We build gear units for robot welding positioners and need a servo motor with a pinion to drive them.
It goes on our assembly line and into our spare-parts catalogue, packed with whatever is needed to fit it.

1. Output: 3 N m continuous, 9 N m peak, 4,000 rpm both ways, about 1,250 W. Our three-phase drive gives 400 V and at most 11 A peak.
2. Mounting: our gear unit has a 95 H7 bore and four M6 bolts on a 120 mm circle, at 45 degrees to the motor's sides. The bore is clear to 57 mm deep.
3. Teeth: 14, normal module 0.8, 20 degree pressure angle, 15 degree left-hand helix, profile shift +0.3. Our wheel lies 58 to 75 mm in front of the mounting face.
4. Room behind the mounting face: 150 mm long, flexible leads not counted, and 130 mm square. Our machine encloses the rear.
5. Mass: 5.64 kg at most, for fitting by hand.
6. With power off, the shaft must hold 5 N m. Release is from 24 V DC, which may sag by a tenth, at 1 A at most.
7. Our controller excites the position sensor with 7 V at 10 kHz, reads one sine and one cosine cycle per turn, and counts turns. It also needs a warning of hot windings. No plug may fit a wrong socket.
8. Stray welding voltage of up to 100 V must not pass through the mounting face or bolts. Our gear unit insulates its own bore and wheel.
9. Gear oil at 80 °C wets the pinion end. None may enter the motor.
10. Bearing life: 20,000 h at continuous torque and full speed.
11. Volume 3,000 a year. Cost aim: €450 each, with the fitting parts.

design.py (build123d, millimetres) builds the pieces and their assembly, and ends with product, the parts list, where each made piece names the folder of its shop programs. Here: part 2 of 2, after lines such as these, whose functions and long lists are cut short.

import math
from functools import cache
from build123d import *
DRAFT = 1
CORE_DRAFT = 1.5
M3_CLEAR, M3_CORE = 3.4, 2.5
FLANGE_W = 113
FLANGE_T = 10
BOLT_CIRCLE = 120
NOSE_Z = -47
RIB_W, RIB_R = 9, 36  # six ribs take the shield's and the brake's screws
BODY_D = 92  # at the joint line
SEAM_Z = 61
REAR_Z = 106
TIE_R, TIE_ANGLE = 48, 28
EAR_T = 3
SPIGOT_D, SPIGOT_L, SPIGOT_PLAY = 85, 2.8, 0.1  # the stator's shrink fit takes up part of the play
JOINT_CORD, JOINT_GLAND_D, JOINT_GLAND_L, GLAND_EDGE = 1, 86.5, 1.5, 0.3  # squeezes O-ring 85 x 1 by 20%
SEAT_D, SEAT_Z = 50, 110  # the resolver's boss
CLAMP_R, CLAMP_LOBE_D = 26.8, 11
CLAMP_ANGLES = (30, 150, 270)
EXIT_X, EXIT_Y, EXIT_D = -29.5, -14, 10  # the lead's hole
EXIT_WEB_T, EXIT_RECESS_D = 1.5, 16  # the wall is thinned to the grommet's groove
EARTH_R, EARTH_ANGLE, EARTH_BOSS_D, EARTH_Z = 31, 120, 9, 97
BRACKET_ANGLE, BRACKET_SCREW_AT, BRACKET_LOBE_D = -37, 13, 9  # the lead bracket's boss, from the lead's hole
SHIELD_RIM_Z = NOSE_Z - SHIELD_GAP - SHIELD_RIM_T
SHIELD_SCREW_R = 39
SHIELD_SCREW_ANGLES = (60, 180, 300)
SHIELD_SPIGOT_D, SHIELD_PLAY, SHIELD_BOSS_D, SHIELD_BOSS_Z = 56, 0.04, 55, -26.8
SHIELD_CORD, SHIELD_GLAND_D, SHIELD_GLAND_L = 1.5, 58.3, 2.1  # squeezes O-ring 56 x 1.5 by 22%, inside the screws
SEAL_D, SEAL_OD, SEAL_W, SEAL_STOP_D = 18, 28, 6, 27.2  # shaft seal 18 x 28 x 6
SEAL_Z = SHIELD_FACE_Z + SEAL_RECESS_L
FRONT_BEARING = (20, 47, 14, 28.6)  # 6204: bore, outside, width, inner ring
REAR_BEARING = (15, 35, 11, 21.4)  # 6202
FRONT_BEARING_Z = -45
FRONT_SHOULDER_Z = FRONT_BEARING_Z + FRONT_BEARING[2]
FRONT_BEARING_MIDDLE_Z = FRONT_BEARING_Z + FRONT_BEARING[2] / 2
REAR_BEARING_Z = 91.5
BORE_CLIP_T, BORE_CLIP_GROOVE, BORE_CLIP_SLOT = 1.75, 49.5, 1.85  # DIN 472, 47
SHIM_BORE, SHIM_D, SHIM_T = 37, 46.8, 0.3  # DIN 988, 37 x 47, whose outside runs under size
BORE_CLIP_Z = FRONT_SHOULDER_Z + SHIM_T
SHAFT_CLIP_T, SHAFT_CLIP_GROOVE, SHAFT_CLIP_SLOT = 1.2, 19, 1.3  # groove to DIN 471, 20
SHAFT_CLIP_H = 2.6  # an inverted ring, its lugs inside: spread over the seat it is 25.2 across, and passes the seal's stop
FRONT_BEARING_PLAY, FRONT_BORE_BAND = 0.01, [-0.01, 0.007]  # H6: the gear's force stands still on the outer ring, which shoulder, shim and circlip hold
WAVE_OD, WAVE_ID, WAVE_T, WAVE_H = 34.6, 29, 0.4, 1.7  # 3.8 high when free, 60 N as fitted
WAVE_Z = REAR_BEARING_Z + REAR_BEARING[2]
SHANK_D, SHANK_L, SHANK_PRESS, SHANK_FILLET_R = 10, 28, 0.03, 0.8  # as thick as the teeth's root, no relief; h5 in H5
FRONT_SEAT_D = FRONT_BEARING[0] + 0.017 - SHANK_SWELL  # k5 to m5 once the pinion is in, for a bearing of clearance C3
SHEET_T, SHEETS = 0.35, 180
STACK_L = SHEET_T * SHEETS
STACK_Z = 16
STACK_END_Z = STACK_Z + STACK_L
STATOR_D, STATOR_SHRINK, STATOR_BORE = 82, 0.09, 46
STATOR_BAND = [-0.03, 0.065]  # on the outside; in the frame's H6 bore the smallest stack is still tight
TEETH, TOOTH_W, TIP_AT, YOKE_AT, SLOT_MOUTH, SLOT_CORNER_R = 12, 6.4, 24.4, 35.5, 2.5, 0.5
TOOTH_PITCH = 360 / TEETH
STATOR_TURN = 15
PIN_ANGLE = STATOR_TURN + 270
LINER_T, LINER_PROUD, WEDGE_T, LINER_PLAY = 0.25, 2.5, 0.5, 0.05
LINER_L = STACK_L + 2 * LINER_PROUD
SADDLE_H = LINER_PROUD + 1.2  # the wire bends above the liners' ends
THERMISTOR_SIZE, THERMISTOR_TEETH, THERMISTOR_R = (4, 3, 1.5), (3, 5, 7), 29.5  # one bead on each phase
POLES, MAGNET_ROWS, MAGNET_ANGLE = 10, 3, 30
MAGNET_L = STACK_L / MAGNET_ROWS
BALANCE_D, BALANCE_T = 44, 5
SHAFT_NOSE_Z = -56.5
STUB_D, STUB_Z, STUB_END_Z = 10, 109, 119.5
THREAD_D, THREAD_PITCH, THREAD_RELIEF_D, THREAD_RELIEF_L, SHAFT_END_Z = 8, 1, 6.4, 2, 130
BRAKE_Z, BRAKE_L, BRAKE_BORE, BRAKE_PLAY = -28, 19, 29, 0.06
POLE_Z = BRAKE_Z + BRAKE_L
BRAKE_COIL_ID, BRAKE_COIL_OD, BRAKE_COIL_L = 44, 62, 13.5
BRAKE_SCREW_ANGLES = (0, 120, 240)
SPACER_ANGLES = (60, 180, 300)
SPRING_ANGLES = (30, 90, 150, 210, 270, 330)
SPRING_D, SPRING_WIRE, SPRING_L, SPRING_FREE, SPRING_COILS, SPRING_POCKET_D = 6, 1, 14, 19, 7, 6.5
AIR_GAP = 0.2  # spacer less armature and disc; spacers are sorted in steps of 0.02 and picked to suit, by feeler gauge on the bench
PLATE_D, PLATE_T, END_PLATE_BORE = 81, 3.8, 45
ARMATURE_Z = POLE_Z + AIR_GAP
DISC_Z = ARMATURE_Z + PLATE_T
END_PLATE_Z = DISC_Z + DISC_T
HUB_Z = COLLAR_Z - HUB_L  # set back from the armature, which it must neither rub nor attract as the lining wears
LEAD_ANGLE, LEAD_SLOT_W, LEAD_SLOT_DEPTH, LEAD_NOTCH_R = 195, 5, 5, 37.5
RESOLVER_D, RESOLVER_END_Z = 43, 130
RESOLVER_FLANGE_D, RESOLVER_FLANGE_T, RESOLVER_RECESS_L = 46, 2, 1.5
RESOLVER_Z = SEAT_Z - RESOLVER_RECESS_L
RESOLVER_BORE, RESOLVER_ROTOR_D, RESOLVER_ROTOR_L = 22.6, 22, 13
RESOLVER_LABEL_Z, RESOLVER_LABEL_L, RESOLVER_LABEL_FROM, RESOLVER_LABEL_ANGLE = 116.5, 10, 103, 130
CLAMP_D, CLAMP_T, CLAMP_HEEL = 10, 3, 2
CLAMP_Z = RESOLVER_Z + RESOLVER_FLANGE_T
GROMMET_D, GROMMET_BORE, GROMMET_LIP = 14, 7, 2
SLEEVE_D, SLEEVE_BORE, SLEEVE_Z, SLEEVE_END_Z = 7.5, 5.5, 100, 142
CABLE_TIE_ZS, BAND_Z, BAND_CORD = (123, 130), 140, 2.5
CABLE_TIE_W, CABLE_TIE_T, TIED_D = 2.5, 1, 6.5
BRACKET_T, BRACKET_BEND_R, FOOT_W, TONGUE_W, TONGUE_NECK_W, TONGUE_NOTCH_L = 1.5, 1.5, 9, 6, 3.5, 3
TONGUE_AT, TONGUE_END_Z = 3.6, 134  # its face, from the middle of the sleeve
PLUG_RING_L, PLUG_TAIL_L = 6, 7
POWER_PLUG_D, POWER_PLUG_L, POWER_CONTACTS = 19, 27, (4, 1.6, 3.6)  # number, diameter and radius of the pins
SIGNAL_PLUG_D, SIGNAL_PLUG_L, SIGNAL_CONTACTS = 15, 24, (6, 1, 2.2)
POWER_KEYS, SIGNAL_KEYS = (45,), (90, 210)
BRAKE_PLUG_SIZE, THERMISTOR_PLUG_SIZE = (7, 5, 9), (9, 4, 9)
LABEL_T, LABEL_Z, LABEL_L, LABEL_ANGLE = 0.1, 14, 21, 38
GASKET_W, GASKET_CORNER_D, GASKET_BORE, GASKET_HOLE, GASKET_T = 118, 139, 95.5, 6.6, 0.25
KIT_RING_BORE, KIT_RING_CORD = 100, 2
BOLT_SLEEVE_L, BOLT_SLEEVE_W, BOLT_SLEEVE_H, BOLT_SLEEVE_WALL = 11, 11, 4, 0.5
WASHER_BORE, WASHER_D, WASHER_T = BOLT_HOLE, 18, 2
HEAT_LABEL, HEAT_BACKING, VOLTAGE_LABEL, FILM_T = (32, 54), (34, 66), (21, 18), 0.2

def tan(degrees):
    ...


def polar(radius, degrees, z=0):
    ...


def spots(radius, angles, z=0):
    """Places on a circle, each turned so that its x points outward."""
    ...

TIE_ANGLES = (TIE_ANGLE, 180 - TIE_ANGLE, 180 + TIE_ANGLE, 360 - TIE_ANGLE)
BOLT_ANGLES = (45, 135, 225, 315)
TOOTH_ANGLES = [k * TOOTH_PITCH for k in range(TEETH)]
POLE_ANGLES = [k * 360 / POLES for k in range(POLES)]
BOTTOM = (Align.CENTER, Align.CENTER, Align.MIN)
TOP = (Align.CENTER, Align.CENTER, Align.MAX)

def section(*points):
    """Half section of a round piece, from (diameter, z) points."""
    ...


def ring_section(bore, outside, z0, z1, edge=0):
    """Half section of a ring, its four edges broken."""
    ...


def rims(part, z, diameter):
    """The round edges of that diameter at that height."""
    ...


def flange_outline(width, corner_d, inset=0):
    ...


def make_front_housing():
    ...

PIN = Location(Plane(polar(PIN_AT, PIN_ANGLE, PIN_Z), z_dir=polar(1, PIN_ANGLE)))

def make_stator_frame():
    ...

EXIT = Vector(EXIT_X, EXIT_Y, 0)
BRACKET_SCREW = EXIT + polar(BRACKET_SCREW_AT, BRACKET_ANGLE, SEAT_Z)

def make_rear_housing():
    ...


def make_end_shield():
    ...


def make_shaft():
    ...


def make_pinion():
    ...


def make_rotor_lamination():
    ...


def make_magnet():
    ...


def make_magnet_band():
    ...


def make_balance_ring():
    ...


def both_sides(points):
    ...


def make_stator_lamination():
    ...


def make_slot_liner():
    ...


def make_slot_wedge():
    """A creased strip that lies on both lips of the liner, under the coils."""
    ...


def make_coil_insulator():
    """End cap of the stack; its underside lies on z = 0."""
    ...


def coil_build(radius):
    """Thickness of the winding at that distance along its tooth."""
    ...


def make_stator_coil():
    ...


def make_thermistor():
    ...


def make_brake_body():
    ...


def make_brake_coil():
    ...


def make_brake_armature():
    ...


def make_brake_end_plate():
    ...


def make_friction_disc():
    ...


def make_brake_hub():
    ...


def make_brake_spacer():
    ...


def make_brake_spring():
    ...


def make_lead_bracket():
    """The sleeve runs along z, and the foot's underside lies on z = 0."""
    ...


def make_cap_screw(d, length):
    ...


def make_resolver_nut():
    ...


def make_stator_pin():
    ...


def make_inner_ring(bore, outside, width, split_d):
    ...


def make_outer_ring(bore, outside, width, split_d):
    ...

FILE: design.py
def make_bore_circlip():
    outer, back, lug, gap = BORE_CLIP_GROOVE / 2, 4.4, 6.4, 7.3
    with BuildPart() as clip:
        with BuildSketch():
            Circle(outer)
            with Locations((0, -0.2 * back)):
                Circle(outer - 0.8 * back, mode=Mode.SUBTRACT)
            with Locations((0, lug / 2 - outer)):
                Rectangle(gap + 10, lug)
            Circle(outer, mode=Mode.INTERSECT)
            Rectangle(gap, outer, align=(Align.CENTER, Align.MAX), mode=Mode.SUBTRACT)
            with Locations(*spots(outer - 3.2, (254, 286))):
                Circle(1.25, mode=Mode.SUBTRACT)
        extrude(amount=BORE_CLIP_T)
    return clip.part


def make_bearing_shim():
    with BuildPart() as shim:
        revolve(ring_section(SHIM_BORE, SHIM_D, 0, SHIM_T))
    return shim.part


def make_shaft_circlip():
    """Inverted ring: round outside, it bears in the groove with its back and its two lugs."""
    inner, taper, lug, gap = SHAFT_CLIP_GROOVE / 2, 0.6, 3.6, 2.4
    with BuildPart() as clip:
        with BuildSketch():
            Circle(inner + SHAFT_CLIP_H)
            with Locations((0, -taper)):
                Circle(inner + taper - 0.1, mode=Mode.SUBTRACT)
            Rectangle(gap + 2 * lug, 2 * inner, align=(Align.CENTER, Align.MAX))
            Circle(inner + SHAFT_CLIP_H, mode=Mode.INTERSECT)
            Circle(inner, mode=Mode.SUBTRACT)
            Rectangle(gap, 2 * inner, align=(Align.CENTER, Align.MAX), mode=Mode.SUBTRACT)
            with Locations(*spots(inner + SHAFT_CLIP_H / 2, (255, 285))):
                Circle(0.7, mode=Mode.SUBTRACT)
        extrude(amount=SHAFT_CLIP_T)
    return clip.part


def make_wave_washer():
    wave = (WAVE_H - WAVE_T) / 2
    inner, outer = (Edge.make_spline([polar(d / 2, a, wave + wave * math.cos(math.radians(3 * a))) for a in range(0, 360, 10)], periodic=True) for d in (WAVE_ID, WAVE_OD))
    with BuildPart() as washer:
        extrude(Face.make_surface_from_curves(inner, outer), WAVE_T, dir=(0, 0, 1))
    return washer.part


def make_shaft_seal():
    """The open side, with the sprung lip, faces the gear oil at z = 0; the dust lip is at the back."""
    d, od, w = SEAL_D, SEAL_OD, SEAL_W
    with BuildPart() as seal:
        revolve(section((od - 0.7, w), (od, w - 0.6), (od, 0.6), (od - 0.7, 0), (od - 2.4, 0), (od - 2.8, w - 1.7), (d + 3.6, w - 1.7), (d + 3.2, 2.6), (d + 4.6, 2), (d + 3.6, 0.3),
                        (d + 2.6, 0.3), (d, 1.7), (d + 2.2, w - 1.6), (d, w - 0.6), (d, w - 0.2), (d + 2.6, w)))
    return seal.part


def make_o_ring(bore, cord):
    with BuildPart() as ring:
        Torus((bore + cord) / 2, cord / 2)
    return ring.part


def make_resolver_stator():
    length = RESOLVER_END_Z - RESOLVER_Z
    with BuildPart() as case:
        revolve(section((RESOLVER_BORE, 0), (RESOLVER_FLANGE_D, 0), (RESOLVER_FLANGE_D, RESOLVER_FLANGE_T), (RESOLVER_D, RESOLVER_FLANGE_T), (RESOLVER_D, length - 3.4),
                        (RESOLVER_D - 0.8, length - 3), (RESOLVER_D, length - 2.6), (RESOLVER_D, length), (RESOLVER_BORE, length)))
        fillet(rims(case, length, RESOLVER_D), 1)
    return case.part


def make_resolver_rotor():
    with BuildPart() as rotor:
        revolve(ring_section(STUB_D, RESOLVER_ROTOR_D, 0, RESOLVER_ROTOR_L, 0.3))
    return rotor.part


def make_resolver_clamp():
    """Its toe, at -x, bears on the resolver's flange; it rocks on its heel, so the screw between them loads both."""
    with BuildPart() as clamp:
        revolve(ring_section(M3_CLEAR, CLAMP_D, SEAT_Z - CLAMP_Z, CLAMP_T))
        with Locations((-CLAMP_HEEL, 0)):
            Box(CLAMP_D, CLAMP_D, CLAMP_T, align=TOP, mode=Mode.SUBTRACT)
    return clamp.part


def make_grommet():
    with BuildPart() as grommet:
        revolve(ring_section(GROMMET_BORE, EXIT_D, -EXIT_WEB_T, 0))
        for z in (0, -EXIT_WEB_T - GROMMET_LIP):
            revolve(ring_section(GROMMET_BORE, GROMMET_D, z, z + GROMMET_LIP))
        fillet(rims(grommet, GROMMET_LIP, GROMMET_D) + rims(grommet, -EXIT_WEB_T - GROMMET_LIP, GROMMET_D), 0.8)
    return grommet.part


def make_lead_sleeve():
    with BuildPart() as sleeve:
        revolve(ring_section(SLEEVE_BORE, SLEEVE_D, 0, SLEEVE_END_Z - SLEEVE_Z))
    return sleeve.part


def make_cable_tie():
    """Drawn tight round the sleeve, whose middle is the origin, and the neck of the bracket's tongue."""
    with BuildPart() as tie:
        for strap, mode in ((CABLE_TIE_T, Mode.ADD), (0, Mode.SUBTRACT)):
            with BuildSketch() as loop:
                Circle(TIED_D / 2 + strap)
                radius, back, side = TIED_D / 2 + strap, TONGUE_AT + BRACKET_T + strap, TONGUE_NECK_W / 2 + strap
                leaves = math.degrees(math.atan2(side, back) + math.acos(radius / math.hypot(side, back)))
                Polygon(*both_sides([polar(radius, leaves), Vector(back, side)])[::-1], align=None)
                if strap:
                    fillet(loop.vertices().group_by(Axis.X)[-1], strap)
            extrude(amount=CABLE_TIE_W / 2, both=True, mode=mode)
        with Locations(*spots(TIED_D / 2 + 2.3, [-80])):  # head
            Box(3.6, 5, 4.7)
    return tie.part


def make_plug_body(d, length, contacts, keys):
    """Round bayonet plug; the wires enter at z = 0, and the pins stand in its mouth."""
    neck, tail_d, (count, pin_d, pin_r) = length - PLUG_RING_L, d - 8, contacts
    with BuildPart() as plug:
        revolve(section((0, 0), (tail_d, 0), (tail_d, 2.5), (tail_d - 1.5, 2.5), (tail_d + 1, PLUG_TAIL_L), (d - 3, PLUG_TAIL_L + 1), (d - 2, neck - 6), (d, neck - 6),
                        (d, neck), (d - 4, neck), (d - 4, length), (d - 6, length), (d - 6, neck), (0, neck)))
        with Locations(*spots(d / 2, range(0, 360, 30), neck - 6)):  # grip flutes
            Cylinder(0.7, 5, align=BOTTOM, mode=Mode.SUBTRACT)
        with Locations(*spots(pin_r, range(0, 360, 360 // count), neck)):
            Cylinder(pin_d / 2, PLUG_RING_L - 1, align=BOTTOM)
        with Locations(*spots(d / 2 - 3, keys, neck)):
            Box(1.6, 1.6, PLUG_RING_L, align=BOTTOM)
    return plug.part


def make_plug_ring(d, length):
    with BuildPart() as ring:
        revolve(ring_section(d - 4, d - 0.5, length - PLUG_RING_L, length, 0.3))
        with Locations(*[p * Rot(0, 90, 0) for p in spots(d / 2, (0, 120, 240), length - PLUG_RING_L / 2)]):
            Cylinder(1.4, 5, mode=Mode.SUBTRACT)
    return ring.part


def make_brake_plug():
    """Two sockets, and a latch on the broad side."""
    width, depth, length = BRAKE_PLUG_SIZE
    with BuildPart() as plug:
        Box(width, depth, length, align=BOTTOM)
        fillet(plug.edges().filter_by(Axis.Z), 0.8)
        with Locations((0, depth / 2, length / 2)):
            Box(2, 2, length - 2)
        with Locations((-width / 4, 0, length), (width / 4, 0, length)):
            Box(2, 2, 4, align=TOP, mode=Mode.SUBTRACT)
    return plug.part


def make_thermistor_plug():
    """Two pins in the outer ways of a flat shroud of three, and a latch on the narrow side."""
    width, depth, length = THERMISTOR_PLUG_SIZE
    with BuildPart() as plug:
        Box(width, depth, length, align=BOTTOM)
        fillet(plug.edges().filter_by(Axis.Z), 0.5)
        with Locations((width / 2, 0, length / 2)):
            Box(1.4, 1.6, length - 2)
        with Locations((0, 0, length)):
            Box(width - 1.6, depth - 1.6, 4, align=TOP, mode=Mode.SUBTRACT)
        with Locations((-2.5, 0, length - 4), (2.5, 0, length - 4)):
            Box(0.6, 0.6, 3.4, align=BOTTOM)
    return plug.part


EARTH_TAG_T, EARTH_TAG_L, EARTH_BARREL_D = 0.75, 12, 3.3
LOCK_WASHER_BORE, LOCK_WASHER_D, LOCK_WASHER_T = 4.1, 7.6, 0.9  # DIN 127 B, pressed flat


def make_earth_terminal():
    with BuildPart() as terminal:
        with BuildSketch():
            Circle(4)
            Rectangle(8, 2.8, align=(Align.MIN, Align.CENTER))
            Circle(2.15, mode=Mode.SUBTRACT)
        extrude(amount=EARTH_TAG_T)
        with BuildSketch(Plane.YZ.offset(EARTH_TAG_L)):
            with Locations((0, EARTH_BARREL_D / 2)):
                Circle(EARTH_BARREL_D / 2)
                Circle(EARTH_BARREL_D / 2 - EARTH_TAG_T, mode=Mode.SUBTRACT)
        extrude(amount=-4.8)
    return terminal.part


def make_earth_lock_washer():
    with BuildPart() as washer:
        revolve(ring_section(LOCK_WASHER_BORE, LOCK_WASHER_D, 0, LOCK_WASHER_T), revolution_arc=350)
    return washer.part


def make_rating_label():
    d0, d1 = (BODY_D + 2 * (SEAM_Z - z) * tan(DRAFT) for z in (LABEL_Z, LABEL_Z + LABEL_L))
    with BuildPart() as label:
        revolve(Rot(0, 0, 90 - LABEL_ANGLE / 2) * section((d0, LABEL_Z), (d0 + 2 * LABEL_T, LABEL_Z), (d1 + 2 * LABEL_T, LABEL_Z + LABEL_L), (d1, LABEL_Z + LABEL_L)), revolution_arc=LABEL_ANGLE)
    return label.part


def make_resolver_label():
    with BuildPart() as label:
        revolve(Rot(0, 0, RESOLVER_LABEL_FROM) * ring_section(RESOLVER_D, RESOLVER_D + 2 * LABEL_T, RESOLVER_LABEL_Z, RESOLVER_LABEL_Z + RESOLVER_LABEL_L), revolution_arc=RESOLVER_LABEL_ANGLE)
    return label.part


# ======== The kit

def flange_gasket_outline():
    with BuildSketch() as outline:
        add(flange_outline(GASKET_W, GASKET_CORNER_D))
        Circle(GASKET_BORE / 2, mode=Mode.SUBTRACT)
        with Locations(*spots(BOLT_CIRCLE / 2, BOLT_ANGLES)):
            Circle(GASKET_HOLE / 2, mode=Mode.SUBTRACT)
    return outline.sketch


def make_flange_gasket():
    with BuildPart() as gasket:
        extrude(flange_gasket_outline(), GASKET_T)
    return gasket.part


def make_bolt_sleeve():
    with BuildPart() as sleeve:
        with BuildSketch(Plane.YZ):
            with Locations((0, BOLT_SLEEVE_H / 2)):
                Ellipse(BOLT_SLEEVE_W / 2, BOLT_SLEEVE_H / 2)
                Ellipse(BOLT_SLEEVE_W / 2 - BOLT_SLEEVE_WALL, BOLT_SLEEVE_H / 2 - BOLT_SLEEVE_WALL, mode=Mode.SUBTRACT)
        extrude(amount=BOLT_SLEEVE_L / 2, both=True)
    return sleeve.part


def make_insulating_washer():
    with BuildPart() as washer:
        revolve(ring_section(WASHER_BORE, WASHER_D, 0, WASHER_T))
    return washer.part


def make_film(width, height):
    with BuildPart() as film:
        Box(width, height, FILM_T, align=BOTTOM)
    return film.part


# ======== Where things lie

REST_Z, REST_R = FLANGE_T - 1, FLANGE_W / 2 - FLANGE_T * tan(CORE_DRAFT)
TILT = math.degrees(math.atan2(REST_R - BODY_D / 2 + (REAR_Z - SEAM_Z) * tan(DRAFT), REAR_Z - 0.5 - REST_Z))
MOTOR = Pos(REST_Z, 0, 0) * Rot(0, TILT, 0) * Location(Plane((-REST_Z, 0, REST_R), (0, 1, 0), (1, 0, 0)))
STATOR = MOTOR * Rot(0, 0, STATOR_TURN)
FLIP = Rot(180, 0, 0)
LEAD = Location(EXIT, (0, 0, BRACKET_ANGLE))
EARTH = Location(polar(EARTH_R, EARTH_ANGLE, EARTH_Z), (0, 0, EARTH_ANGLE + 105)) * FLIP
POWER_PLUG = Location(Plane((-18, 0, 148), z_dir=(14, 21, -7)))
SIGNAL_PLUG = Location(Plane((8, -17, 154), z_dir=(11, 21, -2)))
BRAKE_PLUG = Location(Plane((-39, -5, 143), z_dir=(-1, 2, -1)))
THERMISTOR_PLUG = Location(Plane((-28, -21, 152), z_dir=(0, -1, 2)))
LACING_Z, PHASE_Z, BRAKE_LEAD_R = 90.3, 93.8, 39.25


def on_axis(z):
    return MOTOR * Pos(0, 0, z)


def coil_top(tooth, radius):
    """A point on the rear end of that tooth's coil."""
    return polar(radius, STATOR_TURN + tooth * TOOTH_PITCH, STACK_END_Z + SADDLE_H + coil_build(radius))


THERMISTORS = [Location(coil_top(tooth, THERMISTOR_R), (0, 0, STATOR_TURN + tooth * TOOTH_PITCH)) * Rot(0, -TOOTH_PITCH / 2, 0) for tooth in THERMISTOR_TEETH]


def point(place, *at):
    return (place * Pos(*at)).position


def world(*at):
    return list(point(MOTOR, *at))


def way(*direction):
    return list(point(MOTOR, *direction) - MOTOR.position)


def wire(d, finish, *corners):
    """A wire along straight runs between corners, each bent to 3.3 diameters."""
    corners = [Vector(c) for c in corners]
    runs = [(b - a).normalized() for a, b in zip(corners, corners[1:])]
    through = [(corners[0], runs[0])]
    for corner, before, after in zip(corners[1:], runs, runs[1:]):
        back = 3.3 * d * tan(before.get_angle(after) / 2)
        through += [(corner - before * back, before), (corner + after * back, after)] if back > 0.05 else [(corner, after)]
    through.append((corners[-1], runs[-1]))
    return {"d": d, "finish": finish, "through": [["housing", world(p), way(t)] for p, t in through]}


def jumper(first, last, r_first, r_last, radius, z):
    """Winding wire from one coil to another, laced round above the coil ends in a thin glass sleeve."""
    a, b = coil_top(first, r_first), coil_top(last, r_last)
    between = [polar(radius, STATOR_TURN + k * TOOTH_PITCH, z) for k in range(first + 1, last)]
    return wire(0.9, "#e6dcc0 plastic", a, (a.X, a.Y, z), *between, (b.X, b.Y, z), b)


def in_sleeve(angle, z, radius=1.9):
    """A wire's place in the lead sleeve."""
    return EXIT + polar(radius, angle, z)


def into(plug, x, y, back):
    """The last corner before a plug, and the wire's end in it."""
    return point(plug, x, y, -back), point(plug, x, y, 0)


def phase_lead(finish, tooth, angle, *loop):
    start = coil_top(tooth, 33)
    return wire(1.6, finish, start, (start.X, start.Y, PHASE_Z), in_sleeve(angle, PHASE_Z), *loop)


def brake_lead(finish, side, angle, *loop):
    shift = polar(0.9 * side, LEAD_ANGLE + 90)
    run = [polar(r, LEAD_ANGLE, z) + shift for r, z in ((BRAKE_COIL_OD / 2 - 0.1, POLE_Z - 3.5), (BRAKE_LEAD_R, POLE_Z - 3.5), (BRAKE_LEAD_R, PHASE_Z - 2))]
    return wire(1.2, finish, *run, in_sleeve(angle, PHASE_Z + 2), *loop)


def bead_end(bead, side):
    """Where a wire leaves that thermistor bead, and the corner above it."""
    start = point(THERMISTORS[bead], 0, 0.7 * side, THERMISTOR_SIZE[2])
    return [start, Vector(start.X, start.Y, LACING_Z + 0.5)]


def thermistor_link(bead):
    """From one bead to the next, in series."""
    between = polar(THERMISTOR_R - 0.5, STATOR_TURN + (THERMISTOR_TEETH[bead] + 1) * TOOTH_PITCH, LACING_Z + 0.5)
    return wire(0.8, "white plastic", *bead_end(bead, 1), between, *bead_end(bead + 1, -1)[::-1])


def thermistor_lead(bead, side, *run):
    return wire(0.8, "white plastic", *bead_end(bead, side), *run)


def copies(name, count):
    return [f"{name}-{k + 1}" for k in range(count)]


def put(names, side, travel, **more):
    """A step that brings copies in along the axis: side -1 from the pinion's end, 1 from the rear."""
    return {"put": [names] if isinstance(names, str) else names, "from": way(0, 0, side), "travel": travel, **more}


if __name__ == "__main__":
    stator_lamination, rotor_lamination = make_stator_lamination(), make_rotor_lamination()
    liner, wedge, insulator, coil = make_slot_liner(), make_slot_wedge(), make_coil_insulator(), make_stator_coil()
    magnet, thermistor = make_magnet(), make_thermistor()
    balance_ring, spring, spacer, clamp = make_balance_ring(), make_brake_spring(), make_brake_spacer(), make_resolver_clamp()
    shield_screw, tie_screw, mounting_screw = make_cap_screw(4, 12), make_cap_screw(4, 60), make_cap_screw(4, 25)
    brake_screw, clamp_screw = make_cap_screw(3, 16), make_cap_screw(3, 8)
    joint_ring, cable_tie = make_o_ring(SPIGOT_D - SPIGOT_PLAY, JOINT_CORD), make_cable_tie()
    gasket, bolt_sleeve, washer = make_flange_gasket(), make_bolt_sleeve(), make_insulating_washer()

    assembly = Compound(children=[
        MOTOR * make_front_housing(),  # Front housing-1
        MOTOR * make_stator_frame(),  # Stator frame-1
        MOTOR * make_rear_housing(),  # Rear housing-1
        MOTOR * make_end_shield(),  # End shield-1
        on_axis(NOSE_Z + SHIELD_GLAND_L / 2) * make_o_ring(SHIELD_SPIGOT_D - SHIELD_PLAY, SHIELD_CORD),  # Shield O-ring-1
        *[MOTOR * place * FLIP * shield_screw for place in spots(SHIELD_SCREW_R, SHIELD_SCREW_ANGLES, SHIELD_RIM_Z)],  # Shield screw
        *[MOTOR * place * tie_screw for place in spots(TIE_R, TIE_ANGLES, SEAM_Z + EAR_T)],  # Housing screw
        *[on_axis(z) * joint_ring for z in (FLANGE_T - JOINT_GLAND_L / 2, SEAM_Z + JOINT_GLAND_L / 2)],  # Housing O-ring
        on_axis(SEAL_Z) * make_shaft_seal(),  # Shaft seal-1
        MOTOR * make_rating_label(),  # Rating label-1
        *[STATOR * Pos(0, 0, STACK_Z + k * SHEET_T) * stator_lamination for k in range(SHEETS)],  # Stator lamination
        *[STATOR * Rot(0, 0, TOOTH_PITCH / 2) * place * liner for place in spots(0, TOOTH_ANGLES, STACK_Z - LINER_PROUD)],  # Slot liner
        *[STATOR * Rot(0, 0, TOOTH_PITCH / 2) * place * wedge for place in spots(0, TOOTH_ANGLES, STACK_Z - LINER_PROUD)],  # Slot wedge
        *[STATOR * place * insulator for place in (Pos(0, 0, STACK_Z) * FLIP, Pos(0, 0, STACK_END_Z))],  # Coil insulator
        *[STATOR * place * coil for place in spots(0, TOOTH_ANGLES, STACK_Z + STACK_L / 2)],  # Stator coil
        *[MOTOR * place * thermistor for place in THERMISTORS],  # Thermistor
        MOTOR * PIN * make_stator_pin(),  # Stator pin-1
        MOTOR * make_shaft(),  # Shaft-1
        on_axis(SHAFT_NOSE_Z) * make_pinion(),  # Pinion-1
        *[on_axis(STACK_Z + k * SHEET_T) * rotor_lamination for k in range(SHEETS)],  # Rotor lamination
        *[MOTOR * place * magnet for row in range(MAGNET_ROWS) for place in spots(0, POLE_ANGLES, STACK_Z + row * MAGNET_L)],  # Magnet
        on_axis(STACK_Z) * make_magnet_band(),  # Magnet band-1
        *[on_axis(z) * balance_ring for z in (STACK_Z - BALANCE_T, STACK_END_Z)],  # Balance ring
        on_axis(FRONT_BEARING_Z) * make_inner_ring(*FRONT_BEARING),  # Front bearing inner ring-1
        on_axis(FRONT_BEARING_Z) * make_outer_ring(*FRONT_BEARING),  # Front bearing outer ring-1
        on_axis(REAR_BEARING_Z) * make_inner_ring(*REAR_BEARING),  # Rear bearing inner ring-1
        on_axis(REAR_BEARING_Z) * make_outer_ring(*REAR_BEARING),  # Rear bearing outer ring-1
        on_axis(FRONT_SHOULDER_Z) * make_bearing_shim(),  # Bearing shim-1
        on_axis(BORE_CLIP_Z) * make_bore_circlip(),  # Bore circlip-1
        on_axis(FRONT_BEARING_Z - SHAFT_CLIP_T) * make_shaft_circlip(),  # Shaft circlip-1
        on_axis(WAVE_Z) * make_wave_washer(),  # Wave washer-1
        on_axis(BRAKE_Z) * make_brake_body(),  # Brake body-1
        on_axis(POLE_Z - BRAKE_COIL_L) * make_brake_coil(),  # Brake coil-1
        *[MOTOR * place * spring for place in spots(RIB_R, SPRING_ANGLES, ARMATURE_Z - SPRING_L)],  # Brake spring
        *[MOTOR * place * spacer for place in spots(RIB_R, SPACER_ANGLES, POLE_Z)],  # Brake spacer
        on_axis(ARMATURE_Z) * make_brake_armature(),  # Brake armature-1
        on_axis(DISC_Z) * make_friction_disc(),  # Friction disc-1
        on_axis(END_PLATE_Z) * make_brake_end_plate(),  # Brake end plate-1
        on_axis(HUB_Z) * make_brake_hub(),  # Brake hub-1
        *[MOTOR * place * brake_screw for place in spots(RIB_R, SPACER_ANGLES, END_PLATE_Z + PLATE_T)],  # Brake screw
        *[MOTOR * place * mounting_screw for place in spots(RIB_R, BRAKE_SCREW_ANGLES, POLE_Z)],  # Brake mounting screw
        on_axis(RESOLVER_Z) * make_resolver_stator(),  # Resolver stator-1
        MOTOR * make_resolver_label(),  # Resolver label-1
        on_axis(STUB_Z) * make_resolver_rotor(),  # Resolver rotor-1
        on_axis(STUB_Z + RESOLVER_ROTOR_L) * make_resolver_nut(),  # Resolver nut-1
        *[MOTOR * place * clamp for place in spots(CLAMP_R, CLAMP_ANGLES, CLAMP_Z)],  # Resolver clamp
        *[MOTOR * place * clamp_screw for place in spots(CLAMP_R, CLAMP_ANGLES, CLAMP_Z + CLAMP_T)],  # Clamp screw
        MOTOR * EARTH * make_earth_terminal(),  # Earth terminal-1
        MOTOR * EARTH * Pos(0, 0, EARTH_TAG_T) * make_earth_lock_washer(),  # Earth lock washer-1
        MOTOR * EARTH * Pos(0, 0, EARTH_TAG_T + LOCK_WASHER_T) * make_cap_screw(4, 6),  # Earth screw-1
        MOTOR * Pos(EXIT_X, EXIT_Y, REAR_Z) * make_grommet(),  # Grommet-1
        MOTOR * Pos(EXIT_X, EXIT_Y, SLEEVE_Z) * make_lead_sleeve(),  # Lead sleeve-1
        MOTOR * LEAD * Pos(0, 0, SEAT_Z) * make_lead_bracket(),  # Lead bracket-1
        MOTOR * Pos(BRACKET_SCREW) * Pos(0, 0, BRACKET_T) * make_cap_screw(3, 6),  # Bracket screw-1
        *[MOTOR * LEAD * Pos(0, 0, z) * cable_tie for z in CABLE_TIE_ZS],  # Cable tie
        MOTOR * Pos(EXIT_X, EXIT_Y, BAND_Z) * make_o_ring(SLEEVE_D, BAND_CORD),  # Rubber band-1
        MOTOR * POWER_PLUG * make_plug_body(POWER_PLUG_D, POWER_PLUG_L, POWER_CONTACTS, POWER_KEYS),  # Power plug-1
        MOTOR * POWER_PLUG * make_plug_ring(POWER_PLUG_D, POWER_PLUG_L),  # Power plug ring-1
        MOTOR * SIGNAL_PLUG * make_plug_body(SIGNAL_PLUG_D, SIGNAL_PLUG_L, SIGNAL_CONTACTS, SIGNAL_KEYS),  # Signal plug-1
        MOTOR * SIGNAL_PLUG * make_plug_ring(SIGNAL_PLUG_D, SIGNAL_PLUG_L),  # Signal plug ring-1
        MOTOR * BRAKE_PLUG * make_brake_plug(),  # Brake plug-1
        MOTOR * THERMISTOR_PLUG * make_thermistor_plug(),  # Thermistor plug-1
        *[place * gasket for place in (Pos(-56, -156), Location((77, -162, 0), (0, 0, -1)))],  # Flange gasket
        Pos(207, -170, KIT_RING_CORD / 2) * make_o_ring(KIT_RING_BORE, KIT_RING_CORD),  # Flange O-ring-1
        *[Pos(15 + 20 * k, -255) * bolt_sleeve for k in range(4)],  # Bolt sleeve
        *[Pos(-95 + 25 * k, -254) * washer for k in range(4)],  # Insulating washer
        Pos(-104, 16) * make_film(*HEAT_BACKING),  # Label backing-1
        Pos(-104, 16, FILM_T) * make_film(*HEAT_LABEL),  # Heat label-1
        Location((-105, -42, 0), (0, 0, 4)) * make_film(*VOLTAGE_LABEL),  # Voltage label-1
    ])

    stator_sheets, rotor_sheets = copies("Stator lamination", SHEETS), copies("Rotor lamination", SHEETS)
    magnets, coils, liners = copies("Magnet", POLES * MAGNET_ROWS), copies("Stator coil", TEETH), copies("Slot liner", TEETH)
    wedges, thermistors = copies("Slot wedge", TEETH), copies("Thermistor", len(THERMISTORS))
    front_bearing, rear_bearing = ([f"{end} bearing {ring} ring-1" for ring in ("inner", "outer")] for end in ("Front", "Rear"))
    kit = [*copies("Flange gasket", 2), "Flange O-ring-1", *copies("Bolt sleeve", 4), *copies("Insulating washer", 4), "Label backing-1", "Voltage label-1"]
    resolver = "brushless resolver, single speed, 43 x 21.5, bore 10, 7 V 10 kHz"
    power_plug, signal_plug = "round bayonet cable plug 19, 4 crimp pins, one key, 500 V 13 A", "round bayonet cable plug 15, 6 crimp pins, two keys, gold plated, 50 V 2 A"
    bearing_6204, bearing_6202 = "deep groove ball bearing 6204-2RS C3, 20 x 47 x 14", "deep groove ball bearing 6202-2RS C3, 15 x 35 x 11"

    product = {
        "name": "Robot servo motor with pinion",
        "yearly": 3000,
        "part_of": "gear unit of a robot's welding positioner",
        "pieces": {
            "Front housing": {"folder": "front_housing", "material": "aluminium A356", "finish": "aluminium"},
            "Stator frame": {"folder": "stator_frame", "material": "aluminium A356", "finish": "#f0701e paint"},
            "Rear housing": {"folder": "rear_housing", "material": "aluminium A380", "finish": "#f0701e paint"},
            "End shield": {"folder": "end_shield", "material": "cast steel", "finish": "zinc steel"},
            "Shaft": {"folder": "shaft", "material": "alloy steel 42CrMo4", "finish": "bright steel",
                      "threads": [{"male": True, "d": THREAD_D, "pitch": THREAD_PITCH, "from": [0, 0, SHAFT_END_Z], "to": [0, 0, STUB_END_Z + THREAD_RELIEF_L]}]},
            "Pinion": {"folder": "pinion", "material": "case-hardening steel 16MnCr5", "finish": "steel"},
            "Stator lamination": {"folder": "stator_lamination", "material": "electrical steel M270-35A", "finish": "steel"},
            "Rotor lamination": {"folder": "rotor_lamination", "material": "electrical steel M270-35A", "finish": "steel"},
            "Coil insulator": {"folder": "coil_insulator", "material": "PBT-GF30 V0", "finish": "black plastic"},
            "Balance ring": {"folder": "balance_ring", "material": "brass C360", "finish": "brass"},
            "Brake body": {"folder": "brake_body", "material": "mild steel S235", "finish": "zinc steel"},
            "Brake armature": {"folder": "brake_armature", "material": "mild steel S235", "finish": "blackened steel"},
            "Brake end plate": {"folder": "brake_end_plate", "material": "mild steel S235", "finish": "blackened steel"},
            "Friction disc": {"folder": "friction_disc", "material": "bakelite", "finish": "dark grey plastic"},  # a filled phenolic friction compound
            "Brake hub": {"folder": "brake_hub", "material": "steel C45", "finish": "bright steel"},
            "Brake spacer": {"folder": "brake_spacer", "material": "stainless steel 303", "finish": "stainless steel"},
            "Brake spring": {"folder": "brake_spring", "material": "spring steel", "finish": "steel"},
            "Lead bracket": {"folder": "lead_bracket", "material": "stainless steel 304", "finish": "stainless steel"},
            "Flange gasket": {"folder": "flange_gasket", "material": "PET", "finish": "#e6b022 plastic"},
            "Stator coil": {"bought": "enamelled copper wire 0.71, class H, 50 turns wound on the tooth", "material": "copper", "finish": "copper", "grams": 30},
            "Slot liner": {"bought": "creased slot liner, aramid and polyester film 0.25", "material": "PET", "finish": "white plastic", "grams": 0.7},
            "Slot wedge": {"bought": "creased slot wedge, aramid and polyester laminate 0.5", "material": "PET", "finish": "white plastic", "grams": 0.25},
            "Brake coil": {"bought": "potted coil of enamelled copper wire, 24 V 20 W", "material": "copper", "finish": "black plastic", "grams": 102},
            "Magnet": {"bought": "neodymium arc magnet N42UH, nickel plated", "material": "neodymium", "finish": "nickel", "grams": 5},
            "Magnet band": {"bought": "resin-impregnated glass banding tape 0.3", "material": "glass fibre", "finish": "#d8d2a8 plastic", "grams": 5},
            "Thermistor": {"bought": "bead of a triple PTC thermistor 130 C, DIN 44082", "material": "ceramic", "finish": "blue plastic", "grams": 0.08},  # trips below the insulators' limit
            "Front bearing inner ring": {"bought": bearing_6204, "material": "bearing steel 100Cr6", "finish": "bright steel", "grams": 30},
            "Front bearing outer ring": {"bought": bearing_6204, "material": "bearing steel 100Cr6", "finish": "bright steel", "grams": 76},
            "Rear bearing inner ring": {"bought": bearing_6202, "material": "bearing steel 100Cr6", "finish": "bright steel", "grams": 13},
            "Rear bearing outer ring": {"bought": bearing_6202, "material": "bearing steel 100Cr6", "finish": "bright steel", "grams": 32},
            "Bearing shim": {"bought": "shim ring 37 x 47 x 0.3, steel, DIN 988, thickness picked to suit", "material": "steel", "finish": "steel", "grams": 1.5},
            "Bore circlip": {"bought": "bore circlip DIN 472 47 x 1.75, groove 49.5 x 1.85", "material": "spring steel", "finish": "blackened spring steel", "grams": 6.5},
            "Shaft circlip": {"bought": "inverted shaft circlip AV 20 x 1.2, groove 19 x 1.3", "material": "spring steel", "finish": "blackened spring steel", "grams": 1.2},
            "Wave washer": {"bought": "wave spring washer for bearing 6202, 34.6 x 29 x 0.4, 60 N", "material": "spring steel", "finish": "bright steel", "grams": 0.9, "flexible": True},
            "Shaft seal": {"bought": "rotary shaft seal 18 x 28 x 6, type AS, FKM", "material": "rubber FKM", "finish": "black rubber", "grams": 6},
            "Housing O-ring": {"bought": "ORING 85x1", "material": "rubber NBR"},
            "Shield O-ring": {"bought": "ORING 56x1.5", "material": "rubber NBR"},
            "Stator pin": {"bought": "ISO2338 4x6"},
            # The screws and the nut, all but the earth screw, are set with medium threadlocker, which is not listed
            "Shield screw": {"bought": "ISO4762 M4x12", "finish": "blackened steel"},
            "Housing screw": {"bought": "ISO4762 M4x60", "finish": "#f0701e paint"},
            "Brake screw": {"bought": "ISO4762 M3x16"},
            "Brake mounting screw": {"bought": "ISO4762 M4x25"},
            "Clamp screw": {"bought": "ISO4762 M3x8"},
            "Bracket screw": {"bought": "ISO4762 M3x6"},
            "Earth screw": {"bought": "ISO4762 M4x6"},
            "Earth lock washer": {"bought": "spring lock washer M4, DIN 127 B, 4.1 x 7.6 x 0.9", "material": "spring steel", "finish": "zinc steel", "grams": 0.2},
            "Resolver nut": {"bought": "ISO4032 M8x1"},
            "Resolver stator": {"bought": resolver, "material": "steel", "finish": "stainless steel", "grams": 125},
            "Resolver rotor": {"bought": resolver, "material": "steel", "finish": "steel", "grams": 28},
            "Resolver clamp": {"bought": "servo-mount clamp 10, for M3", "material": "stainless steel 303", "finish": "stainless steel", "grams": 1.7},
            "Earth terminal": {"bought": "crimp ring terminal M4, bare, 0.5-1.5 mm2", "material": "copper", "finish": "tin", "grams": 0.6},
            "Grommet": {"bought": "silicone rubber grommet for a 10 mm hole, 10 x 7, 1.5 mm panel, 180 C", "material": "silicone", "finish": "black rubber", "grams": 0.7},
            "Lead sleeve": {"bought": "silicone sleeve 7.5 x 5.5", "material": "silicone", "finish": "black rubber", "grams": 1.1},
            "Cable tie": {"bought": "cable tie 2.5 x 100, heat-stabilised nylon, 80 N", "material": "pa66", "finish": "natural white nylon", "grams": 0.3, "flexible": True},
            "Rubber band": {"bought": "rubber band, wound double", "material": "rubber NR", "finish": "#c07a14 rubber", "grams": 0.2},
            "Power plug": {"bought": power_plug, "material": "pa66", "finish": "black plastic", "grams": 12},
            "Power plug ring": {"bought": power_plug, "material": "brass", "finish": "nickel", "grams": 4},
            "Signal plug": {"bought": signal_plug, "material": "pa66", "finish": "black plastic", "grams": 7},
            "Signal plug ring": {"bought": signal_plug, "material": "brass", "finish": "nickel", "grams": 3},
            "Brake plug": {"bought": "keyed crimp plug, 2 sockets, pitch 3.5, 50 V 3 A", "material": "pa66", "finish": "#3d8fd8 plastic", "grams": 0.6},
            "Thermistor plug": {"bought": "keyed crimp plug, 3 ways with 2 pins, pitch 2.5, 50 V 1 A", "material": "pa66", "finish": "#3d8fd8 plastic", "grams": 0.6},
            "Rating label": {"bought": "self-adhesive polyester label 31 x 21", "material": "PET", "finish": "white plastic", "grams": 0.1},
            "Resolver label": {"bought": "self-adhesive polyester label 49 x 10", "material": "PET", "finish": "#7cc4e8 plastic", "grams": 0.07},
            "Flange O-ring": {"bought": "ORING 100x2", "material": "rubber NBR"},
            "Bolt sleeve": {"bought": "heat-shrink tube 8, cut 11 long, as it lies flattened", "material": "polyolefin", "finish": "black plastic", "grams": 0.15},
            "Insulating washer": {"bought": "insulating washer 8 x 18 x 2, glass-epoxy laminate G11", "material": "glass fibre", "finish": "#e6e8cc plastic", "grams": 0.75},
            "Heat label": {"bought": "self-adhesive warning label 32 x 54", "material": "PET", "finish": "#dcd050 plastic", "grams": 0.4},
            "Label backing": {"bought": "release paper 34 x 66", "material": "card", "finish": "white plastic", "grams": 0.3},
            "Voltage label": {"bought": "self-adhesive warning label 21 x 18", "material": "PET", "finish": "#e8d000 plastic", "grams": 0.1},
        },
        "bodies": {
            "housing": ["Front housing-1"],
            # The friction disc also floats along the hub's teeth, by half the air gap
            "rotor": ["Shaft-1", "Pinion-1", *rotor_sheets, *magnets, "Magnet band-1", *copies("Balance ring", 2), front_bearing[0], rear_bearing[0],
                      "Shaft circlip-1", "Brake hub-1", "Friction disc-1", "Resolver rotor-1", "Resolver nut-1"],
            "armature": ["Brake armature-1"],
        },
        "joins": [
            *[[a, b, "glue"] for sheets in (stator_sheets, rotor_sheets) for a, b in zip(sheets, sheets[1:])],  # bonding varnish
            *[[sheet, "Stator frame-1", "press"] for sheet in stator_sheets[:int((SEAM_Z - STACK_Z) / SHEET_T)]],
            ["Coil insulator-1", stator_sheets[0], "glue"], ["Coil insulator-2", stator_sheets[-1], "glue"],  # pegs and impregnating resin
            *[[part, "Coil insulator-2", "tie"] for part in coils],  # wound round the tooth and both insulators
            *[[liner, coil, "glue"] for liner, coil in zip(liners, coils)],  # impregnating resin
            *[[wedge, liner, "glue"] for wedge, liner in zip(wedges, liners)],
            *[[bead, coils[tooth], "glue"] for bead, tooth in zip(thermistors, THERMISTOR_TEETH)],
            ["Stator pin-1", "Stator frame-1", "press"],
            *[[sheet, "Shaft-1", "glue"] for sheet in rotor_sheets],  # retaining compound fills the play at bore and tab
            *[[magnet, "Magnet band-1", "glue"] for magnet in magnets],
            *[[magnet, ring, "glue"] for row, ring in zip((magnets[:POLES], magnets[-POLES:]), copies("Balance ring", 2)) for magnet in row],
            *[[part, "Shaft-1", "press"] for part in ("Pinion-1", "Brake hub-1", *copies("Balance ring", 2), front_bearing[0], rear_bearing[0])],
            ["Shaft circlip-1", "Shaft-1", "snap"], ["Bore circlip-1", "End shield-1", "snap"],
            ["Shaft seal-1", "End shield-1", "press"],
            ["Brake coil-1", "Brake body-1", "glue"],
            ["Grommet-1", "Rear housing-1", "snap"], ["Lead sleeve-1", "Grommet-1", "press"],
            *[[part, "Lead sleeve-1", "tie"] for part in (*copies("Cable tie", 2), "Rubber band-1")],
            *[[tie, "Lead bracket-1", "tie"] for tie in copies("Cable tie", 2)],
            ["Rating label-1", "Stator frame-1", "glue"], ["Resolver label-1", "Resolver stator-1", "glue"], ["Heat label-1", "Label backing-1", "glue"],
        ],
        "joints": [
            {"name": "shaft", "type": "hinge", "on": "housing", "moves": "rotor", "at": world(0, 0, 0), "axis": way(0, 0, 1), "after": {"brake": AIR_GAP}},
            # Springs close the brake and its coil opens it; that is no axis of the controller, so the coil is not among the drives
            {"name": "brake", "type": "slide", "on": "housing", "moves": "armature", "at": world(0, 0, ARMATURE_Z), "axis": way(0, 0, -1), "range": [0, AIR_GAP]},
        ],
        "stops": [
            {"joint": "brake", "at": 0, "between": ["Brake armature-1", "Friction disc-1"]},
            {"joint": "brake", "at": AIR_GAP, "between": ["Brake armature-1", "Brake body-1"]},
        ],
        "springs": [{"copy": name, "from": ["housing", world(polar(RIB_R, a, ARMATURE_Z - SPRING_L))], "to": ["armature", world(polar(RIB_R, a, ARMATURE_Z))]}
                    for name, a in zip(copies("Brake spring", 6), SPRING_ANGLES)],
        "drives": [
            {"joint": "shaft", "by": ["Stator coil-1", "Magnet-1"], "rated": 3, "peak": 9, "speed": 24000, "brake": True},  # 1.1 N m per ampere hot; 300 V induced at 4000 rpm
        ],
        # Supply rails; inverter, fuses, brake relay and stop circuit are in the controller's cabinet, and the stop cuts the first two.
        #   Motor: inverter, 3 x 400 V, 2.8 A rated, 9.5 A peak; power plug, red, white and blue leads of 0.75 mm2; green-yellow to the earth screw.
        #   Brake: relay, 24 V DC, 0.83 A; brake plug, two leads of 0.35 mm2.
        #   Thermistor: temperature input, 2.5 V, 2 mA; thermistor plug, two white leads to three beads in series.
        #   Resolver: measuring board, 7 V 10 kHz, 50 mA; signal plug, three screened pairs in one cable.
        "cables": [
            phase_lead("red plastic", 5, 110, in_sleeve(110, 148), *into(POWER_PLUG, -2, 0, 3)),
            wire(1.6, "white plastic", coil_top(6, 32), in_sleeve(0, LACING_Z, 0), in_sleeve(0, 154, 0), (-28, -6, 166), *into(POWER_PLUG, 0, -2, 3)),
            phase_lead("blue plastic", 8, 340, in_sleeve(340, 148), *into(POWER_PLUG, 0, 2, 7)),
            wire(1.6, "#8fb82a plastic", point(EARTH, EARTH_TAG_L - 2, 0, EARTH_BARREL_D / 2), point(EARTH, 17, 0, EARTH_BARREL_D / 2), (-26, -2, PHASE_Z),
                 in_sleeve(55, PHASE_Z), in_sleeve(55, 144), (-27, -15, 169), (-22, -30, 154), *into(POWER_PLUG, 2, 0, 4)),
            brake_lead("blue plastic", -1, 165, in_sleeve(165, 146), *into(BRAKE_PLUG, -1.7, 0, 3)),
            brake_lead("black plastic", 1, 205, in_sleeve(205, 148), *into(BRAKE_PLUG, 1.7, 0, 3)),
            thermistor_lead(0, -1, polar(25.5, 135, LACING_Z + 1), polar(25.5, 170, LACING_Z + 1), polar(25.5, 200, PHASE_Z - 1), in_sleeve(280, PHASE_Z + 2), in_sleeve(280, 146),
                            *into(THERMISTOR_PLUG, 2.5, 0, 4)),
            thermistor_link(0), thermistor_link(1),
            thermistor_lead(2, 1, in_sleeve(245, PHASE_Z - 2), in_sleeve(245, 145), *into(THERMISTOR_PLUG, -2.5, 0, 5)),
            wire(2.5, "black plastic", (4, -15, RESOLVER_END_Z), (4, -15, 136), (-3, -21, 139), (-4, -29, 145), *into(SIGNAL_PLUG, 0, 0, 11)),
            # Each phase has four coils in series, two side by side and two opposite; their ends meet in the star point.
            *[jumper(k, k + 1, 26.5, 26.5, 26.5, LACING_Z - 1.8) for k in range(0, TEETH, 2)],
            jumper(4, 10, 34, 34, 36, LACING_Z + 0.3), jumper(7, 12, 33.5, 31, 31, LACING_Z), jumper(9, 14, 29, 29, 29, LACING_Z - 0.6),
            jumper(11, 13, 33.5, 33.5, 33.5, LACING_Z), jumper(1, 3, 33.5, 33.5, 33.5, LACING_Z),
        ],
        "order": [
            # A toothed mandrel centres the disc while the end plate is screwed down; from then on the springs hold it there.
            {"group": "brake", "steps": [
                {"put": ["Brake body-1"]}, put("Brake coil-1", 1, 15), put(copies("Brake spring", 6), 1, 16), put(copies("Brake spacer", 3), 1, 10),
                put("Brake armature-1", 1, 12), put("Friction disc-1", 1, 8), put("Brake end plate-1", 1, 5), put(copies("Brake screw", 3), 1, 22)]},
            {"group": "rotor", "steps": [
                {"put": ["Shaft-1"]}, put("Balance ring-1", 1, 122), *[put(sheet, 1, 116) for sheet in rotor_sheets],
                *[put(magnets[row * POLES:(row + 1) * POLES], 1, 116) for row in range(MAGNET_ROWS)], put("Balance ring-2", 1, 54),
                {"put": ["Magnet band-1"], "in_place": "wound"}, put("Brake hub-1", -1, 66), put("Pinion-1", -1, SHANK_L + 2)]},
            {"group": "stator", "steps": [
                {"put": stator_sheets[:1]}, *[put(sheet, 1, 2) for sheet in stator_sheets[1:]], put(liners, 1, LINER_L),
                put("Coil insulator-1", -1, 6), put("Coil insulator-2", 1, 6), {"put": coils, "in_place": "wound"}, put(wedges, 1, LINER_L + 8), put(thermistors, 1, 5)]},
            {"group": "frame", "steps": [
                {"put": ["Stator frame-1"]}, {"put": ["Stator pin-1"], "from": way(*polar(1, PIN_ANGLE)), "travel": 10},
                put("@stator", 1, 60), put("Housing O-ring-1", -1, 5), put("Housing O-ring-2", 1, 30)]},
            {"group": "shield", "steps": [{"put": ["End shield-1"]}, put(front_bearing, 1, 22), put("Bearing shim-1", 1, 8), put("Bore circlip-1", 1, 8), put("Shield O-ring-1", 1, 24)]},
            {"group": "rear", "steps": [
                {"put": ["Rear housing-1"]}, put("Wave washer-1", -1, 46), put("Earth terminal-1", -1, 38), put("Earth lock washer-1", -1, 38), put("Earth screw-1", -1, 42)]},
            {"group": "nose", "steps": [{"put": ["Front housing-1"]}, put("@brake", 1, 40), put(copies("Brake mounting screw", 3), 1, 46)]},
            # The rotor stands pinion up in a tube anvil, on the rear bearing's bare shoulder.
            # The nose is lowered over it, and turned until the disc's teeth enter the hub's; the brake stays shut.
            {"put": ["@rotor"]}, put("@nose", -1, 90),
            # A sleeve through the seal's bore presses the front bearing on by its inner ring; the screws then draw the nose up to the shield.
            put("@shield", -1, 54), put(copies("Shield screw", 3), -1, 14), put("Shaft circlip-1", -1, 34), put("Shaft seal-1", -1, 30),
            # Turned over, the shaft stands on its front face in a tube anvil round the pinion, and the rear bearing is pressed on by its inner ring.
            put(rear_bearing, 1, 42),
            # The brake's leads are passed through the stator's notch first. The frame runs on guide rods in the flange's four tapped holes,
            # and the rotor is held between centres, so that the magnets can't draw them together.
            put("@frame", 1, 126),
            # The leads are drawn through the open hole as the housing goes on; grommet and sleeve are slid over them from outside.
            put("@rear", 1, 72), put(copies("Housing screw", 4), 1, 62), put("Grommet-1", 1, 8), put("Lead sleeve-1", 1, 12),
            put("Lead bracket-1", 1, 36), put("Bracket screw-1", 1, 30),
            {"group": "resolver", "steps": [{"put": ["Resolver stator-1"]}, {"put": ["Resolver label-1"], "from": way(*polar(1, RESOLVER_LABEL_FROM + RESOLVER_LABEL_ANGLE / 2)), "travel": 16}]},
            put("Resolver rotor-1", 1, 23), put("Resolver nut-1", 1, 10), put("@resolver", 1, 36),
            put(copies("Resolver clamp", 3), 1, 22), put(copies("Clamp screw", 3), 1, 26),
            {"put": [*copies("Cable tie", 2), "Rubber band-1"], "in_place": "tied"},
            put(["Signal plug-1", "Signal plug ring-1"], 1, 20), put(["Power plug-1", "Power plug ring-1"], 1, 40), put("Brake plug-1", 1, 20), put("Thermistor plug-1", 1, 30),
            {"put": ["Rating label-1"], "from": way(0, 1, 0), "travel": 15},
            {"put": kit, "from": [0, 0, 1], "travel": 10}, {"put": ["Heat label-1"], "from": [0, 0, 1], "travel": 5},
        ],
        "tolerances": {
            "Pinion": {"features": [{"at": [(SHANK_D + SHANK_PRESS) / 2, 0, SHANK_L / 2], "size": "h5"}]},
            "Shaft": {"features": [{"at": [SHANK_D / 2, 0, SHAFT_NOSE_Z + SHANK_L / 2], "size": "H5"},
                                   {"at": [FRONT_SEAT_D / 2, 0, FRONT_BEARING_MIDDLE_Z], "size": "h5"}]},
            "End shield": {"features": [{"at": [(FRONT_BEARING[1] + FRONT_BEARING_PLAY) / 2, 0, FRONT_BEARING_MIDDLE_Z], "size": FRONT_BORE_BAND}]},
            "Stator frame": {"features": [{"at": [STATOR_D / 2, 0, STACK_Z + STACK_L / 2], "size": "H6"}]},
            "Stator lamination": {"features": [{"at": list(polar((STATOR_D + STATOR_SHRINK) / 2, 45, SHEET_T / 2)), "size": STATOR_BAND}]},
        },
        "beside": [*kit, "Heat label-1"],
        "show": [
            {"move": {"brake": AIR_GAP}, "seconds": 0.5},
            {"move": {"shaft": 720}, "seconds": 2.5},
            {"move": {"shaft": 0}, "seconds": 2.5},
            {"move": {"brake": 0}, "seconds": 0.5},
        ],
        "spec": {"grams": 5640, "volts": 400, "watts": 1250, "mates": [["Front housing-1", "PCD 120"]], "loads": [{"joint": "shaft", "newton_metres": 9}]},
    }
